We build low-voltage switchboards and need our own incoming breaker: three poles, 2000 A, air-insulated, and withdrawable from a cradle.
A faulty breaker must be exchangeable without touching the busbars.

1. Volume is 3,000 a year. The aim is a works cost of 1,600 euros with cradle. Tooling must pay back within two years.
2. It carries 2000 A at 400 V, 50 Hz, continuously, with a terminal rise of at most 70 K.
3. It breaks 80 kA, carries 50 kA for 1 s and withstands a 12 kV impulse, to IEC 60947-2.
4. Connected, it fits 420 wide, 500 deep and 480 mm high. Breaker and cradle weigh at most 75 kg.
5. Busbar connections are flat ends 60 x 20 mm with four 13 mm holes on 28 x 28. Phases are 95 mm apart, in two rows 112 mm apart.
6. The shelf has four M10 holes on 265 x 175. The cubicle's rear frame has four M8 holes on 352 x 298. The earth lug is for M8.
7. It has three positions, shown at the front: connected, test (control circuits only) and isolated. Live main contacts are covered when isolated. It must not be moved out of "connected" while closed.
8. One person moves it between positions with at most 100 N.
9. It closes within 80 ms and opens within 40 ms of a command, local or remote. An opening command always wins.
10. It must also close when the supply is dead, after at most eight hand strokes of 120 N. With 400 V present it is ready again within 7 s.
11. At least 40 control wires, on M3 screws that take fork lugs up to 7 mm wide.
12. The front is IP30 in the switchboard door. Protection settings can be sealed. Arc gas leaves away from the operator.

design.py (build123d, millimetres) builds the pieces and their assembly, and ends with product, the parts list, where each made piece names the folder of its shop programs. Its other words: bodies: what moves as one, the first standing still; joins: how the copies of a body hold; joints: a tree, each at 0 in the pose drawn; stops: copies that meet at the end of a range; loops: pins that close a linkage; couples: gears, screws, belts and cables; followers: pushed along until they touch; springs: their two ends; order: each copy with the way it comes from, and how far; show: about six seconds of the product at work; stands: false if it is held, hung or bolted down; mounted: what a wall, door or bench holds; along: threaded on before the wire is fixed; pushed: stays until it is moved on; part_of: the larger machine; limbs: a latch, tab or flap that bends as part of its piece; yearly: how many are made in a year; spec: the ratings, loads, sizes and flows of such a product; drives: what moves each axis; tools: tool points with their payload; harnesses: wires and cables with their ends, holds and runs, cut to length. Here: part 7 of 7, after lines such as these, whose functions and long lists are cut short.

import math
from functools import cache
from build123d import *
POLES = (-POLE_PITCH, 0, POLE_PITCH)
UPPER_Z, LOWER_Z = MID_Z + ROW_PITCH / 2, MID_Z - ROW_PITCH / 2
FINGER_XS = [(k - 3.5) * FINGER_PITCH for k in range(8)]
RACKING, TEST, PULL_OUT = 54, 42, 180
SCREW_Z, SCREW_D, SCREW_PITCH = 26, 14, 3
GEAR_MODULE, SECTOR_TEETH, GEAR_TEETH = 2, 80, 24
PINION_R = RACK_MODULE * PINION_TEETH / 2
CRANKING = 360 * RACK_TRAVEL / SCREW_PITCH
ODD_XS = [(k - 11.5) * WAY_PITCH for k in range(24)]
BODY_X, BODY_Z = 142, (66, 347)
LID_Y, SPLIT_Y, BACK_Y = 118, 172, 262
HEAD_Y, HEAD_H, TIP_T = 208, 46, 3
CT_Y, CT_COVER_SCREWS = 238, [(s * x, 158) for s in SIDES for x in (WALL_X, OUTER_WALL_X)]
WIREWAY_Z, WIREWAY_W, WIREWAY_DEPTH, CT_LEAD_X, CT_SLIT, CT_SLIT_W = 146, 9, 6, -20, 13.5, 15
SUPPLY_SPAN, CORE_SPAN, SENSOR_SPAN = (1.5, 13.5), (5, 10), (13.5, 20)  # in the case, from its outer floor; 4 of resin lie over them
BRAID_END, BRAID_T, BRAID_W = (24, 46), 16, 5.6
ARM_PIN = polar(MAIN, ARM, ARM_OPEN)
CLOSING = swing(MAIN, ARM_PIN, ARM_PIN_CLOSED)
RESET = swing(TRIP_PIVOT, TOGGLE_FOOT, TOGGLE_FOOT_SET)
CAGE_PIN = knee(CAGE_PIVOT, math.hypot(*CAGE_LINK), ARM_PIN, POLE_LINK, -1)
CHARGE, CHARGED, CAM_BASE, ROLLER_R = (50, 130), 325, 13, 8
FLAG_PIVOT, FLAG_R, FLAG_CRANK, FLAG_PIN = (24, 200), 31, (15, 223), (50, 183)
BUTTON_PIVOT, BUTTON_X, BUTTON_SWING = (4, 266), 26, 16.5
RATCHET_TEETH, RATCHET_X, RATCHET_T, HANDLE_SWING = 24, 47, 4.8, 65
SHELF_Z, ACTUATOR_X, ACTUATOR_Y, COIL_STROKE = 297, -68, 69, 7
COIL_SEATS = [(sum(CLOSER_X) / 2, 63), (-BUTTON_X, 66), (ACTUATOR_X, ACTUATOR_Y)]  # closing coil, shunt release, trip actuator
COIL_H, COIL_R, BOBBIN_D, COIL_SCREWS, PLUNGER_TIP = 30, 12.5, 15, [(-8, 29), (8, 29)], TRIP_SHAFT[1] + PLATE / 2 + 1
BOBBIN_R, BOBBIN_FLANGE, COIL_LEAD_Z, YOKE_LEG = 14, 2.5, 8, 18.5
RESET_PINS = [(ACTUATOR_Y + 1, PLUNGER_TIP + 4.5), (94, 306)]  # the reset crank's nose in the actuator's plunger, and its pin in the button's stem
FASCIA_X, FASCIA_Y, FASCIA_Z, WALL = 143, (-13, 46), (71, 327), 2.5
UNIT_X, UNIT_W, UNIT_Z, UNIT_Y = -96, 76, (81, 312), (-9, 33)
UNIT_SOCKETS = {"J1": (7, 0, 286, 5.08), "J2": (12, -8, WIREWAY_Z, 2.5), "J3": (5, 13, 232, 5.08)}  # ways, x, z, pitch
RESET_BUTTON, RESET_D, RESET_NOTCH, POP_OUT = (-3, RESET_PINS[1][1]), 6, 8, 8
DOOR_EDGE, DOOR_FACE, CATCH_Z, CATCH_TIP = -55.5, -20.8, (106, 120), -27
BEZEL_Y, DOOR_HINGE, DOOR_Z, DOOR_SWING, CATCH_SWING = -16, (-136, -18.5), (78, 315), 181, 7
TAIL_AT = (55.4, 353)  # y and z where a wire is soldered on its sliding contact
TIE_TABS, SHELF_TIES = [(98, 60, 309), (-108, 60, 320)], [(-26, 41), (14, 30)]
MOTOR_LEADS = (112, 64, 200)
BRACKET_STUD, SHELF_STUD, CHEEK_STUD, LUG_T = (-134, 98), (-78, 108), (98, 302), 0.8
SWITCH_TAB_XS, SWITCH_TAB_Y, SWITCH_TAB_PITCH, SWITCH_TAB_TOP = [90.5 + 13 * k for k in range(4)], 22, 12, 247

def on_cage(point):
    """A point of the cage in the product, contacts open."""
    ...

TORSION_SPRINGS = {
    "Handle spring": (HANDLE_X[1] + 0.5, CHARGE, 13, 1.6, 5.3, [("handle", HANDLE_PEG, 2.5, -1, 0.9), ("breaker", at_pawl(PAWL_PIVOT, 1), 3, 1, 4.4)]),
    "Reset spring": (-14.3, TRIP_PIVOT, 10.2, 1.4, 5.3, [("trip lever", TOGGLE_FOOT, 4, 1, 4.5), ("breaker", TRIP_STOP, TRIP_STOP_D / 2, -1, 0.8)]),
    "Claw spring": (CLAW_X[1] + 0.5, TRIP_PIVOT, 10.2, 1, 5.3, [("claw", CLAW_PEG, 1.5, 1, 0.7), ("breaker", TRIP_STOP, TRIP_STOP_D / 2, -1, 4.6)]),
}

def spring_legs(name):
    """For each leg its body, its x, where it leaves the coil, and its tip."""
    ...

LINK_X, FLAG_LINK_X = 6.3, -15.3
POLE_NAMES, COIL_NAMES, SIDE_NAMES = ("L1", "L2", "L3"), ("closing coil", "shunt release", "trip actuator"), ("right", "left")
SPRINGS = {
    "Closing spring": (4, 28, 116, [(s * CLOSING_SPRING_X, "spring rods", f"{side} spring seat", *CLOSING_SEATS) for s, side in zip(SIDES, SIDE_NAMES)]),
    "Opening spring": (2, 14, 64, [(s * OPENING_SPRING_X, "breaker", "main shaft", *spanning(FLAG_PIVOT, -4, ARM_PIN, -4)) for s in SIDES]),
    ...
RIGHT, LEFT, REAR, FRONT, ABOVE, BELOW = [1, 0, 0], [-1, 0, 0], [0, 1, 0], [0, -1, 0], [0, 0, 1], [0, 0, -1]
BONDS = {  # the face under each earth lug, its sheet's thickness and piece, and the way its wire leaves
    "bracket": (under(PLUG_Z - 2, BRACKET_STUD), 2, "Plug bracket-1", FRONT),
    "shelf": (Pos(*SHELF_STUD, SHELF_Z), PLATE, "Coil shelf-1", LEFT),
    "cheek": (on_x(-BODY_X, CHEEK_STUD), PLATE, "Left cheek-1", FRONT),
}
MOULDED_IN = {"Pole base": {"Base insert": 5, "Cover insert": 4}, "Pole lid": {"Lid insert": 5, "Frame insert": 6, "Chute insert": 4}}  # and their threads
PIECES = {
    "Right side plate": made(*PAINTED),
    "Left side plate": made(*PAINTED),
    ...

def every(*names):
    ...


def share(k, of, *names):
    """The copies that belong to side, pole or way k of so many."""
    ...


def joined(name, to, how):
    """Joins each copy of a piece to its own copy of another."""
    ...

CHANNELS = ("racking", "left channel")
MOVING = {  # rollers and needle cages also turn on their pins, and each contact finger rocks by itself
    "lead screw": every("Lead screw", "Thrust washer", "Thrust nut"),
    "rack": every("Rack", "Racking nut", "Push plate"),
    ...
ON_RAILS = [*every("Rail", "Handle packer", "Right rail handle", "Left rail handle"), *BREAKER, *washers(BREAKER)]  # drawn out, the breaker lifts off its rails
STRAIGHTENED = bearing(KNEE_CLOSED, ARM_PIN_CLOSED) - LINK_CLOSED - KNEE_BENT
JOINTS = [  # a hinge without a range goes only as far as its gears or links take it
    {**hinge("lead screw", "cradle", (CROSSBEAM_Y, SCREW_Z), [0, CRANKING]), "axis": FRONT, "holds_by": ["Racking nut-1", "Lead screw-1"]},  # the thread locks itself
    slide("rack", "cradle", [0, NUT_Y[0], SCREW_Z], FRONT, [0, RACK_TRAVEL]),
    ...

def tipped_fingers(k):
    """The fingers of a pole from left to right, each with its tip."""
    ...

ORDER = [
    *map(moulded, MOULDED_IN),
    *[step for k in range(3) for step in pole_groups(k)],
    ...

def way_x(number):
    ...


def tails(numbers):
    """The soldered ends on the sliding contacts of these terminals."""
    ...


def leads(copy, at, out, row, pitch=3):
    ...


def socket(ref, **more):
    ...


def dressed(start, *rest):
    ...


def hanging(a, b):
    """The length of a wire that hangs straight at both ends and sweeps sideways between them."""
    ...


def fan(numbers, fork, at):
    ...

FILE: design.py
def supply_harness():
    x, y, z = Vector(TIE_TABS[1]) - (0, 3.8, 0)
    wires = ((1, "AUX_L1", 1, "brown"), (2, "AUX_L2", 3, "black"), (3, "FAULT_NC", 5, "grey"), (4, "FAULT_COM", 7, "grey"), (5, "FAULT_NO", 6, "grey"))
    return {
        "name": "Trip unit supply", "after": "@left cheek",
        "ends": {**tails(range(1, 6)), "unit": socket("J1")},
        "holds": {"tie": {"tie": "Plug bracket-1", "at": [x, y, z], "along": BELOW}},
        "runs": [*fan(range(1, 6), "tie", (x, y, z)), ["tie", 60, "unit"]],
        "wires": [[net, f"t{n}.1", f"unit.{pin}", f"0.75 mm2 {colour} 600 V", 0.1 if n < 3 else 3] for n, net, pin, colour in wires],
    }


def signal_harness():
    (x, y), (_, socket_x, socket_z, _) = SHELF_TIES[0], UNIT_SOCKETS["J3"]
    down = UNIT_X + socket_x + 2
    return {
        "name": "Trip unit signals", "after": "@left cheek",
        "ends": {**tails((20, 25, 26)), "unit": socket("J3"), "actuator": leads("Actuator winding-1", (ACTUATOR_X, COIL_SEATS[2][1] - COIL_R, SHELF_Z + 23), FRONT, RIGHT)},
        "holds": {"fork": {"at": [-6.5, 52, 321], "along": BELOW}, "tie": {"tie": "Coil shelf-1", "at": [x, y, SHELF_Z + 2], "along": LEFT}, "branch": {"at": [down, 43, 290], "along": BELOW}},
        "runs": [dressed("t20", (way_x(20), 53, 343), "fork"), *[dressed(f"t{n}", (way_x(n), 51.5, 346), (way_x(n) - 4, 50.5, 337), "fork") for n in (25, 26)],
                 ["fork", 36, "tie"], dressed("tie", (down + 12, 42, SHELF_Z + 4), "branch"), ["actuator", 40, "branch"], dressed("branch", (down, 45, socket_z + 12), "unit")],
        "wires": [["GND", "t20.1", "unit.1", "0.5 mm2 green-yellow"], ["CT_N1", "t25.1", "unit.2", "0.5 mm2 blue", 0.5], ["CT_N2", "t26.1", "unit.3", "0.5 mm2 white", 0.5],
                  ["STORE", "actuator.1", "unit.4", "0.5 mm2 red"], ["ACTUATOR", "actuator.2", "unit.5", "0.5 mm2 black"]],
    }


def transformer_harness():
    y, side = BACK_Y - WIREWAY_DEPTH / 2, WIREWAY_DEPTH / 2 - BODY_X
    xs = {p: x + CT_LEAD_X for p, x in zip("ABC", POLES)}
    coils = {"supply": ("Transformer winding", CT_Y + SUPPLY_SPAN[1] - 1.2), "sensor": ("Sensor winding", CT_Y + SENSOR_SPAN[1] - 1.2)}
    ends = {f"{coil} {p}": leads(f"{piece}-{k}", (x, at, LOWER_Z + 23.2), ABOVE, RIGHT, 1.4) for k, (p, x) in enumerate(xs.items(), 1) for coil, (piece, at) in coils.items()}
    return {
        "name": "Transformers", "after": "@transformer L3",
        "ends": {**ends, "unit": socket("J2", after="@left cheek")},
        "holds": {**{f"fork {p}": {"at": [x - 12, y, WIREWAY_Z], "along": LEFT} for p, x in xs.items()}, "tape": {"by": "tape", "on": "Pole base-1", "at": [side, SPLIT_Y + 10, WIREWAY_Z], "along": FRONT}},
        "runs": [*[dressed(f"{coil} {p}", (x, y, WIREWAY_Z), f"fork {p}") for p, x in xs.items() for coil in coils], dressed("fork C", "fork B"), dressed("fork B", "fork A"),
                 dressed("fork A", (side - 2, y + 0.5, WIREWAY_Z), (side, 232, WIREWAY_Z), "tape"), dressed("tape", (side, LID_Y - 10, WIREWAY_Z), (UNIT_X + UNIT_SOCKETS["J2"][1], 60, WIREWAY_Z), "unit")],
        "wires": [wire for k, (p, colour) in enumerate(zip("ABC", ("yellow", "green", "red"))) for wire in (  # each coil's pair is twisted
            [f"CT_{p}1", f"supply {p}.1", f"unit.{4 * k + 1}", f"AWG24 PTFE {colour}", 0.25], [f"CT_{p}2", f"supply {p}.2", f"unit.{4 * k + 2}", f"AWG24 PTFE {colour}", 0.25],
            [f"SENSE_{p}", f"sensor {p}.1", f"unit.{4 * k + 3}", "AWG26 PTFE white"], ["BIAS", f"sensor {p}.2", f"unit.{4 * k + 4}", "AWG26 PTFE black"])],
    }


def coil_harness(name, first, coil, holds, runs):
    numbers, fork = (first, first + 1), (way_x(first + 0.5) + 8, 55, 329)
    return {
        "name": name, "after": "Plug bracket screw-2",
        "ends": {**tails(numbers), "coil": coil}, "holds": {"fork": {"at": fork, "along": BELOW}, **holds}, "runs": [*fan(numbers, "fork", fork), *runs],
        "wires": [[f"X{n}", f"t{n}.1", f"coil.{n - first + 1}", "0.75 mm2 red 600 V", 1.6] for n in numbers],
    }


def switch_harness():
    x, y, z = Vector(TIE_TABS[0]) - (0, 6.4, 0)
    threes = {f"from {n}": (range(n, n + 3), (way_x(n + 1), TAIL_AT[0], 334)) for n in range(33, 48, 3)}
    contacts = {f"contact {k + 1}": {"on": "Switch case-1", "by": "spade 4.8", "at": [tab_x, SWITCH_TAB_Y, SWITCH_TAB_TOP - 6], "out": ABOVE, "row": REAR, "pitch": SWITCH_TAB_PITCH} for k, tab_x in enumerate(SWITCH_TAB_XS)}
    ends = {"motor": leads("Motor case-1", MOTOR_LEADS, ABOVE, RIGHT), **contacts}
    return {
        "name": "Motor and auxiliary switch", "after": "@right cheek",
        "ends": {**tails(range(33, 48)), **ends},
        "holds": {**{fork: {"at": at, "along": BELOW} for fork, (_, at) in threes.items()}, "tie": {"tie": "Plug bracket-1", "at": [x, y, z], "along": BELOW}},
        "runs": [*[run for fork, (numbers, at) in threes.items() for run in (*fan(numbers, fork, at), [fork, hanging(at, (x, y, z)) + 1, "tie"])],
                 dressed("tie", (*MOTOR_LEADS[:2], 285), "motor"), *[dressed("tie", (end["at"][0], 30, 292), name) for name, end in contacts.items()]],
        "wires": [[f"X{n}", f"t{n}.1", f"{end}.{pin}", f"0.75 mm2 {'black' if end == 'motor' else 'grey'} 600 V", 0.5 if end == "motor" else 3]
                  for end, (numbers, _) in zip(ends, threes.values()) for pin, n in enumerate(numbers, 1)],
    }


def bonding_harness(name, cheek_lug, ways):
    """Earth wires from a lug on the left cheek to the steel that stands on the pole housing."""
    lugs = {lug: BONDS[lug] for lug in (cheek_lug, *ways)}
    return {
        "name": name, "after": "@left cheek",
        "ends": {lug: {"on": sheet, "by": "ring M4", "at": list(face.position), "out": out, "row": list(face.z_axis.direction)} for lug, (face, _, sheet, out) in lugs.items()},
        "runs": [dressed(cheek_lug, *points, lug) for lug, points in ways.items()],
        "wires": [["PE", f"{cheek_lug}.1", f"{lug}.1", "1.5 mm2 green-yellow"] for lug in ways],
    }


HARNESSES = [
    transformer_harness(),
    coil_harness("Shunt release", 29, leads("Coil winding-2", (COIL_SEATS[1][0], COIL_SEATS[1][1] - COIL_R, SHELF_Z + COIL_LEAD_Z), FRONT, RIGHT),
                 {"tie": {"tie": "Coil shelf-1", "at": [*SHELF_TIES[1], SHELF_Z + 2.4], "along": LEFT}}, [["fork", 50, "tie"], ["tie", 56, "coil"]]),
    coil_harness("Closing coil", 31, leads("Coil winding-1", (COIL_SEATS[0][0], COIL_SEATS[0][1] - COIL_R, SHELF_Z + COIL_LEAD_Z), FRONT, RIGHT), {}, [["fork", 59, "coil"]]),
    switch_harness(),
    supply_harness(),
    signal_harness(),
    bonding_harness("Controls' earth", "cheek", {"bracket": [(-136, 70, 304), (-134, 70, 344)], "shelf": [(-132, 68, 300), (-112, 72, 300), (-108, SHELF_STUD[1], 300)]}),
]

product = {
    "name": "Drawout air circuit breaker, 3 poles, 2000 A",
    "yearly": 3000,
    "pieces": {name: piece if "bought" in piece else {"folder": name.lower().replace(" ", "_"), **piece} for name, piece in PIECES.items()},
    "bodies": {"cradle": ["Base plate-1"], "breaker": [copy for copy in ON_RAILS if not any(copy in body for body in MOVING.values())], **MOVING},
    "joins": [  # plastics are welded ultrasonically, and inserts in thermoplastics are pressed in hot
        *[join for name, to in (("Crossbeam", "Base plate"), ("Screw bearing", "Base plate"), ("Push plate", "Rack"), ("Cam hub", "Racking cam"), ("Handle packer", "Rail"), ("Drive pin", "Drive plate"), ("Main arm", "Main shaft"),
                                ("Damper arm", "Main shaft"), ("Charging cam", "Charging shaft"), ("Driving pawl pin", "Handle plate"), ("Holding pawl pin", "Right frame"), ("Braid", "Lower stub"),
                                ("Terminal front", "Terminal carrier"), ("Plug clamp", "Control plug")) for join in joined(name, to, "weld")],
        *[[copy, f"{side.capitalize()} {holder}-1", "weld"] for k, side in enumerate(SIDE_NAMES) for name, holder in (("Handle packer", "rail handle"), ("Carrying pin", "cheek"), ("Drive plate", "channel"), ("Cam bearing", "lower guide")) for copy in share(k, 2, name)],
        *[join for name, to in (("Racking nut", "Rack"), ("Fixed tip", "Upper stub"), ("Arcing tip", "Arc horn")) for join in joined(name, to, "braze")],
        *[[tip, finger, "braze"] for k in range(3) for finger, tip in tipped_fingers(k)],
        *[join for name, to in (("Cover nut", "Top cover"), ("Bridge nut", "Bridge"), ("Hanger nut", "Terminal hanger"), ("Fascia nut", "Plug bracket"), ("Plug nut", "Plug bracket"),
                                ("Mask insert", "Rear panel"), ("Pointer rod", "Pointer"), ("Gear pin", "Cross shaft"), ("Bar pin", "Terminal bar"), ("Cluster pin", "Cluster frame"),
                                ("Shutter pin", "Shutter"), ("Mask pin", "Shutter mask"), ("Lever pin", "Shutter lever"), ("Finger pin", "Cage"), ("Finger stop", "Cage"), ("Cage pin", "Cage"), ("Trip latch", "Latch pin"), ("Spring peg", "Coil shelf"),
                                ("Cam roller", "Roller axle"), ("Spring pin", "Drive lever"), ("Spring rod", "Spring anchor"), ("Front link", "Knee pin"), ("Flag pin", "Drive lever"),
                                ("Flag crank pin", "Contact flag"), ("Beam nut", "Crossbeam"),
                                ("Reset pin", "Reset crank"), ("Interlock pin", "Interlock lever"), ("Interlock stud", "Right cheek"), ("Coil core", "Coil shelf"), ("Door pin", "Fascia"), ("Seal insert", "Trip unit case"),
                                ("Interlock insert", "Interlock cam"))
          for join in joined(name, to, "press")],
        *[[f"{name}-{k + 1}", f"{side.capitalize()} {holder}-1", "press"] for k, side in enumerate(SIDE_NAMES) for name, holder in (("Rail stop", "channel"), ("Bush", "frame"), ("Keeper nut", "frame"), ("Foot nut", "frame"))],
        *[[copy, "Terminal front-1" if k < len(ODD_XS) else "Terminal carrier-1", "press"] for k, copy in enumerate(every("Terminal insert"))],
        *[[copy, f"{side.capitalize()} cheek-1", "press"] for k, side in enumerate(SIDE_NAMES) for copy in share(k, 2, "Cheek dowel")],
        *[[f"{moulding}-1", copy, "overmould"] for moulding, inserts in MOULDED_IN.items() for copy in every(*inserts)],
        *[[stud, sheet, "press"] for stud, (_, _, sheet, _) in zip(every("Bonding stud"), BONDS.values())],
        *[[copy, f"{side.capitalize()} side plate-1", "stake"] for k, side in enumerate(SIDE_NAMES) for copy in share(k, 2, "Guide rivet", "Boss rivet")],
        *[[f"Flag stud-{k + 1}", f"{side.capitalize()} frame-1", "stake"] for k, side in enumerate(SIDE_NAMES)],
        ["Strap stud-1", "Left frame-1", "press"],
        ["Strap stud-2", "Left cheek-1", "press"],
        ["Screw bush-1", "Screw bearing-1", "press"],
        ["Pointer clip-1", "Pointer rod-1", "clamp"],
        ["Crank pin-1", "Crank grip-1", "press"],
        ["Crank pin-2", "Crank shank-1", "press"],
        ["Hook pin-1", "Charging cam-1", "press"],
        ["Claw pin-1", "Claw-1", "press"],
        ["Claw peg-1", "Claw-1", "press"],
        ["Claw stud-1", "Closing lever-1", "stake"],
        ["Closing lever-1", "Hook sleeve-1", "braze"],
        ["Feeler pin-1", "Trip shaft-1", "press"],
        ["Feeler pin-2", "Main shaft-1", "press"],
        ["Pawl peg-1", "Handle plate-1", "press"],
        ["Pawl peg-2", "Right frame-1", "press"],
        ["Grip-1", "Right side plate-1", "snap"],
        ["Grip-2", "Left side plate-1", "snap"],
        *joined("Transformer winding", "Transformer case", "glue"),
        *joined("Transformer potting", "Transformer case", "glue"),
        *joined("Sensor winding", "Transformer potting", "glue"),
        *[[jacket, f"{name}-{k}", "overmould"] for k, jacket in enumerate(every("Coil jacket"), 1) for name in ("Bobbin", "Coil winding")],
        *joined("Coil rectifier", "Coil jacket", "glue"),
        *joined("Actuator magnet", "Actuator pole", "glue"),
        *joined("Display lens", "Trip unit case", "glue"),
        *joined("Base nut", "Base plate", "weld"),
        *joined("Earth stud", "Base plate", "weld"),
    ],
    "joints": JOINTS,
    "stops": [
        {"joint": "rails", "at": PULL_OUT, "between": ["Rail-1", "Rail stop-1"]},
        {"joint": "trip lever", "at": 0, "between": ["Trip lever-1", "Trip stop-1"]},
        {"joint": "trip actuator", "at": COIL_STROKE, "between": ["Actuator plunger-1", "Coil shelf-1"]},
        {"joint": "rear links", "at": STRAIGHTENED, "between": ["Front link-1", "Stop pin-1"]},
        *[{"joint": "handle", "at": at, "between": ["Handle plate-1", "Holding pawl pin-1"]} for at in (0, HANDLE_SWING)],
        *[{"joint": "main shaft", "at": at, "between": ["Main arm-3", "Stop pin-1"]} for at in (0, CLOSING)],
    ],
    "couples": [
        {"follows": "rack", "drive": "lead screw", "ratio": SCREW_PITCH / 360, "between": ["Racking nut-1", "Lead screw-1"], "left": True},
        {"follows": "cross shaft", "drive": "rack", "ratio": -math.degrees(1 / PINION_R), "between": ["Rack pinion-1", "Rack-1"]},
        *[{"follows": f"{side} cam", "drive": "cross shaft", "ratio": -GEAR_TEETH / SECTOR_TEETH, "between": [f"Racking cam-{k + 1}", f"Side gear-{k + 1}"]} for k, side in enumerate(SIDE_NAMES)],
    ],
    "loops": [
        {"between": ["rear links", "main shaft"], "at": [0, *ARM_PIN], "axis": RIGHT},
        {"between": ["trip actuator", "reset crank"], "type": "slot", "at": [ACTUATOR_X - 3.5, *RESET_PINS[0]], "axis": RIGHT, "along": REAR},
        {"between": ["reset button", "reset crank"], "type": "slot", "at": [UNIT_X + RESET_BUTTON[0], *RESET_PINS[1]], "axis": RIGHT, "along": ABOVE},
        {"between": ["flag link", "contact flag"], "at": [FLAG_LINK_X, *FLAG_CRANK], "axis": RIGHT},
        *[{"between": [f"link {pole}", f"cage {pole}"], "at": [x, *CAGE_PIN], "axis": RIGHT} for x, pole in zip(POLES, POLE_NAMES)],
    ],
    "followers": [
        *[{"joint": channel, "between": [f"Drive pin-{k + 1}", f"Racking cam-{k + 1}"], "pushed": True} for k, channel in enumerate(CHANNELS)],
        *[{"joint": f"{side} lock", "between": [f"Lock roller-{k + 1}", f"{side.capitalize()} lower guide-1"], "toward": 1} for k, side in enumerate(SIDE_NAMES)],
        {"joint": "pointer", "between": ["Pointer rod-1", "Push plate-1"], "pushed": True},
        *[{"joint": f"{side} shutter lever", "between": [f"Lever pin-{k + 1}", f"{side.capitalize()} cheek-1"], "toward": -1} for k, side in enumerate(SIDE_NAMES)],
        {"joint": "shutter", "between": ["Shutter-1", "Shutter lever-1"], "toward": 1},
        {"joint": "interlock", "between": ["Interlock pin-2", "Interlock cam-1"], "toward": -1},
        {"joint": "drive lever", "between": ["Cam roller-1", "Charging cam-1"], "toward": 1},
        {"joint": "spring rods", "between": ["Spring rod-1", "Spring pin-1"], "toward": 1},
        *[{"joint": f"{side} spring seat", "between": [f"Spring seat-{k + 1}", "Spring pin-1"], "toward": 1} for k, side in enumerate(SIDE_NAMES)],
        *[{"joint": f"{side} damper", "between": [f"Damper plunger-{k + 1}", f"Damper arm-{k + 1}"], "toward": 1} for k, side in enumerate(SIDE_NAMES)],
        {"joint": "spring flag", "between": ["Spring flag-1", "Flag pin-1"], "toward": 1},
        {"joint": "driving pawl", "between": ["Pawl-1", "Ratchet-1"], "toward": 1},
        {"joint": "holding pawl", "between": ["Pawl-2", "Ratchet-1"], "toward": 1},
        {"joint": "trip latch", "between": ["Latch roller-1", "Trip lever-1"], "toward": 1},
        {"joint": "trip shaft", "between": ["Trip shaft-1", "Trip latch-1", "Open button-1", "Trip plunger-1", "Actuator plunger-1", "Interlock pin-1"], "toward": 1},
        {"joint": "closing lever", "between": ["Closing lever-1", "Close button-1", "Closing plunger-1"], "toward": 1},
        {"joint": "claw", "between": ["Claw-1", *every("Feeler pin")], "toward": 1},
        {"joint": "closing hook", "between": ["Closing hook-1", "Claw pin-1", "Hook roller-1"], "toward": 1},
        {"joint": "auxiliary switch", "between": ["Switch plunger-1", "Main arm-5"], "toward": 1},
        *[{"joint": f"fingers {pole}", "between": [share(k, 3, "Moving tip")[0], f"Fixed tip-{k + 1}"], "toward": -1} for k, pole in enumerate(POLE_NAMES)],
    ],

    "springs": [
        *[{"copy": copy, "from": [first, [x, *a]], "to": [second, [x, *b]]} for name, spring in SPRINGS.items() for copy, (x, first, second, a, b) in zip(every(name), spring[3])],
        *[{"copy": copy, "from": ["breaker", [x + u, HEAD_Y, LOWER_Z]], "to": [f"fingers {POLE_NAMES[k]}", [x + u, *on_cage(BRAID_END)]]}
          for k, x in enumerate(POLES) for copy, u in zip(share(k, 3, "Braid"), FINGER_XS)],
        *[{"copy": f"{name}-1", **{end: [body, [x + u, y + tip[0], z + tip[1]]] for end, (body, u, _, tip) in zip(("to", "from"), spring_legs(name))}} for name, (x, (y, z), *_) in TORSION_SPRINGS.items()],
    ],
    "limbs": [{"name": "door catch", "of": "Fascia-1", "box": [[DOOR_EDGE - 1, CATCH_TIP - 1, CATCH_Z[0] - 0.2], [DOOR_EDGE + 4, FASCIA_Y[0] - 0.8, CATCH_Z[1] + 0.2]],
               "at": [DOOR_EDGE + 1.2, FASCIA_Y[0] - 0.8, sum(CATCH_Z) / 2], "axis": ABOVE, "range": [0, CATCH_SWING]}],
    "drives": [
        {"joint": "charge", "by": ["Motor case-1", "Motor shaft-1"], "rated": 25, "peak": 40, "speed": 72, "brake": False},
        *[{"joint": name, "by": [coil, MOVING[name][0]], "rated": 18, "peak": 80, "speed": 350, "brake": False} for name, coil in zip(COIL_NAMES, every("Coil winding"))],
        {"joint": "trip actuator", "by": ["Actuator winding-1", "Actuator plunger-1"], "rated": 22, "peak": 32, "speed": 1500, "brake": False},
    ],
    # Main circuit: 400 V 50 Hz 2000 A, upper bars, clusters, upper stubs, fingers, braids, lower stubs, clusters, lower bars.
    # Control supply: 400 V AC from the switchboard, fused there at 6 A, over the terminals and their sliding contacts, 0.75 mm2:
    #   29-30 shunt release and 31-32 closing coil, 1.6 A each, through its own pulse rectifier, which cuts it off after 60 ms however long the command stands;
    #   33-35 charging motor, 85 W, with its limit switch and the charged signal; 36-47 four changeover contacts; 27-28 spare.
    # Trip unit: fed by the three current transformers, 0.25 A each, and informed by the air-cored coils beside them; its pulse of 24 V and 0.27 A frees the actuator's spring from the magnet.
    #   1-2 its standby supply, fused on the board at 2 A; 3-5 fault contact, 20 earth, 25-26 neutral transformer; the other ways to 26 are for options.
    # Earth: the M8 stud on the left side plate, the two leaves to the breaker's cheeks, and from the left one a copper strap to the mechanism and wires to coil shelf and plug bracket.
    "harnesses": HARNESSES,
    "order": ORDER,
    "show": [
        {"move": {"door catch": CATCH_SWING}, "seconds": 0.1},
        {"move": {"handle": 60, "charge": 60, "door": 90}, "seconds": 0.8},
        {"move": {"handle": 0, "charge": CHARGED, "door": 0}, "seconds": 1.1},
        {"move": {"trip lever": RESET, "main shaft": 0, "door catch": 0}, "seconds": 0.2},
        {"move": {"trip lever": RESET, "main shaft": 0, "close button": BUTTON_SWING, "closing coil": COIL_STROKE}, "seconds": 0.2},
        {"move": {"trip lever": RESET, "rear links": STRAIGHTENED}, "seconds": 0.2},
        {"move": {"charge": 360}, "seconds": 0.3},
        {"move": {"close button": 0, "closing coil": 0}, "seconds": 0.3},
        {"move": {"trip actuator": COIL_STROKE}, "seconds": 0.1},
        {"move": {"shunt release": COIL_STROKE, "open button": BUTTON_SWING, "trip lever": 14, "rear links": -52}, "seconds": 0.15},
        {"move": {"trip lever": 0, "rear links": 0}, "seconds": 0.1},
        {"move": {"lead screw": CRANKING, "trip actuator": 0, "shunt release": 0, "open button": 0}, "seconds": 1.5},
        {"move": {"rails": PULL_OUT}, "seconds": 1.2},
    ],
    "stands": False,
    "mounted": ["Base plate-1"],
    "part_of": "low-voltage switchboard",
    # IP30 holds for the fascia in the switchboard's door; the bars and terminals behind that are open
    "spec": {"size": [375, 450, 435], "grams": 65000, "volts": 400, "amps": 2000, "hz": 50, "ka": 80, "bil_kv": 12, "watts_lost": 360, "cooling": "AN", "ip": "IP30",
             "mates": [["Earth stud-1", "stud M8"]],
             "swap": {"pull": FRONT, "grip": "Right rail handle-1", "release": "lead screw", "live": False, "tools": True}},
}
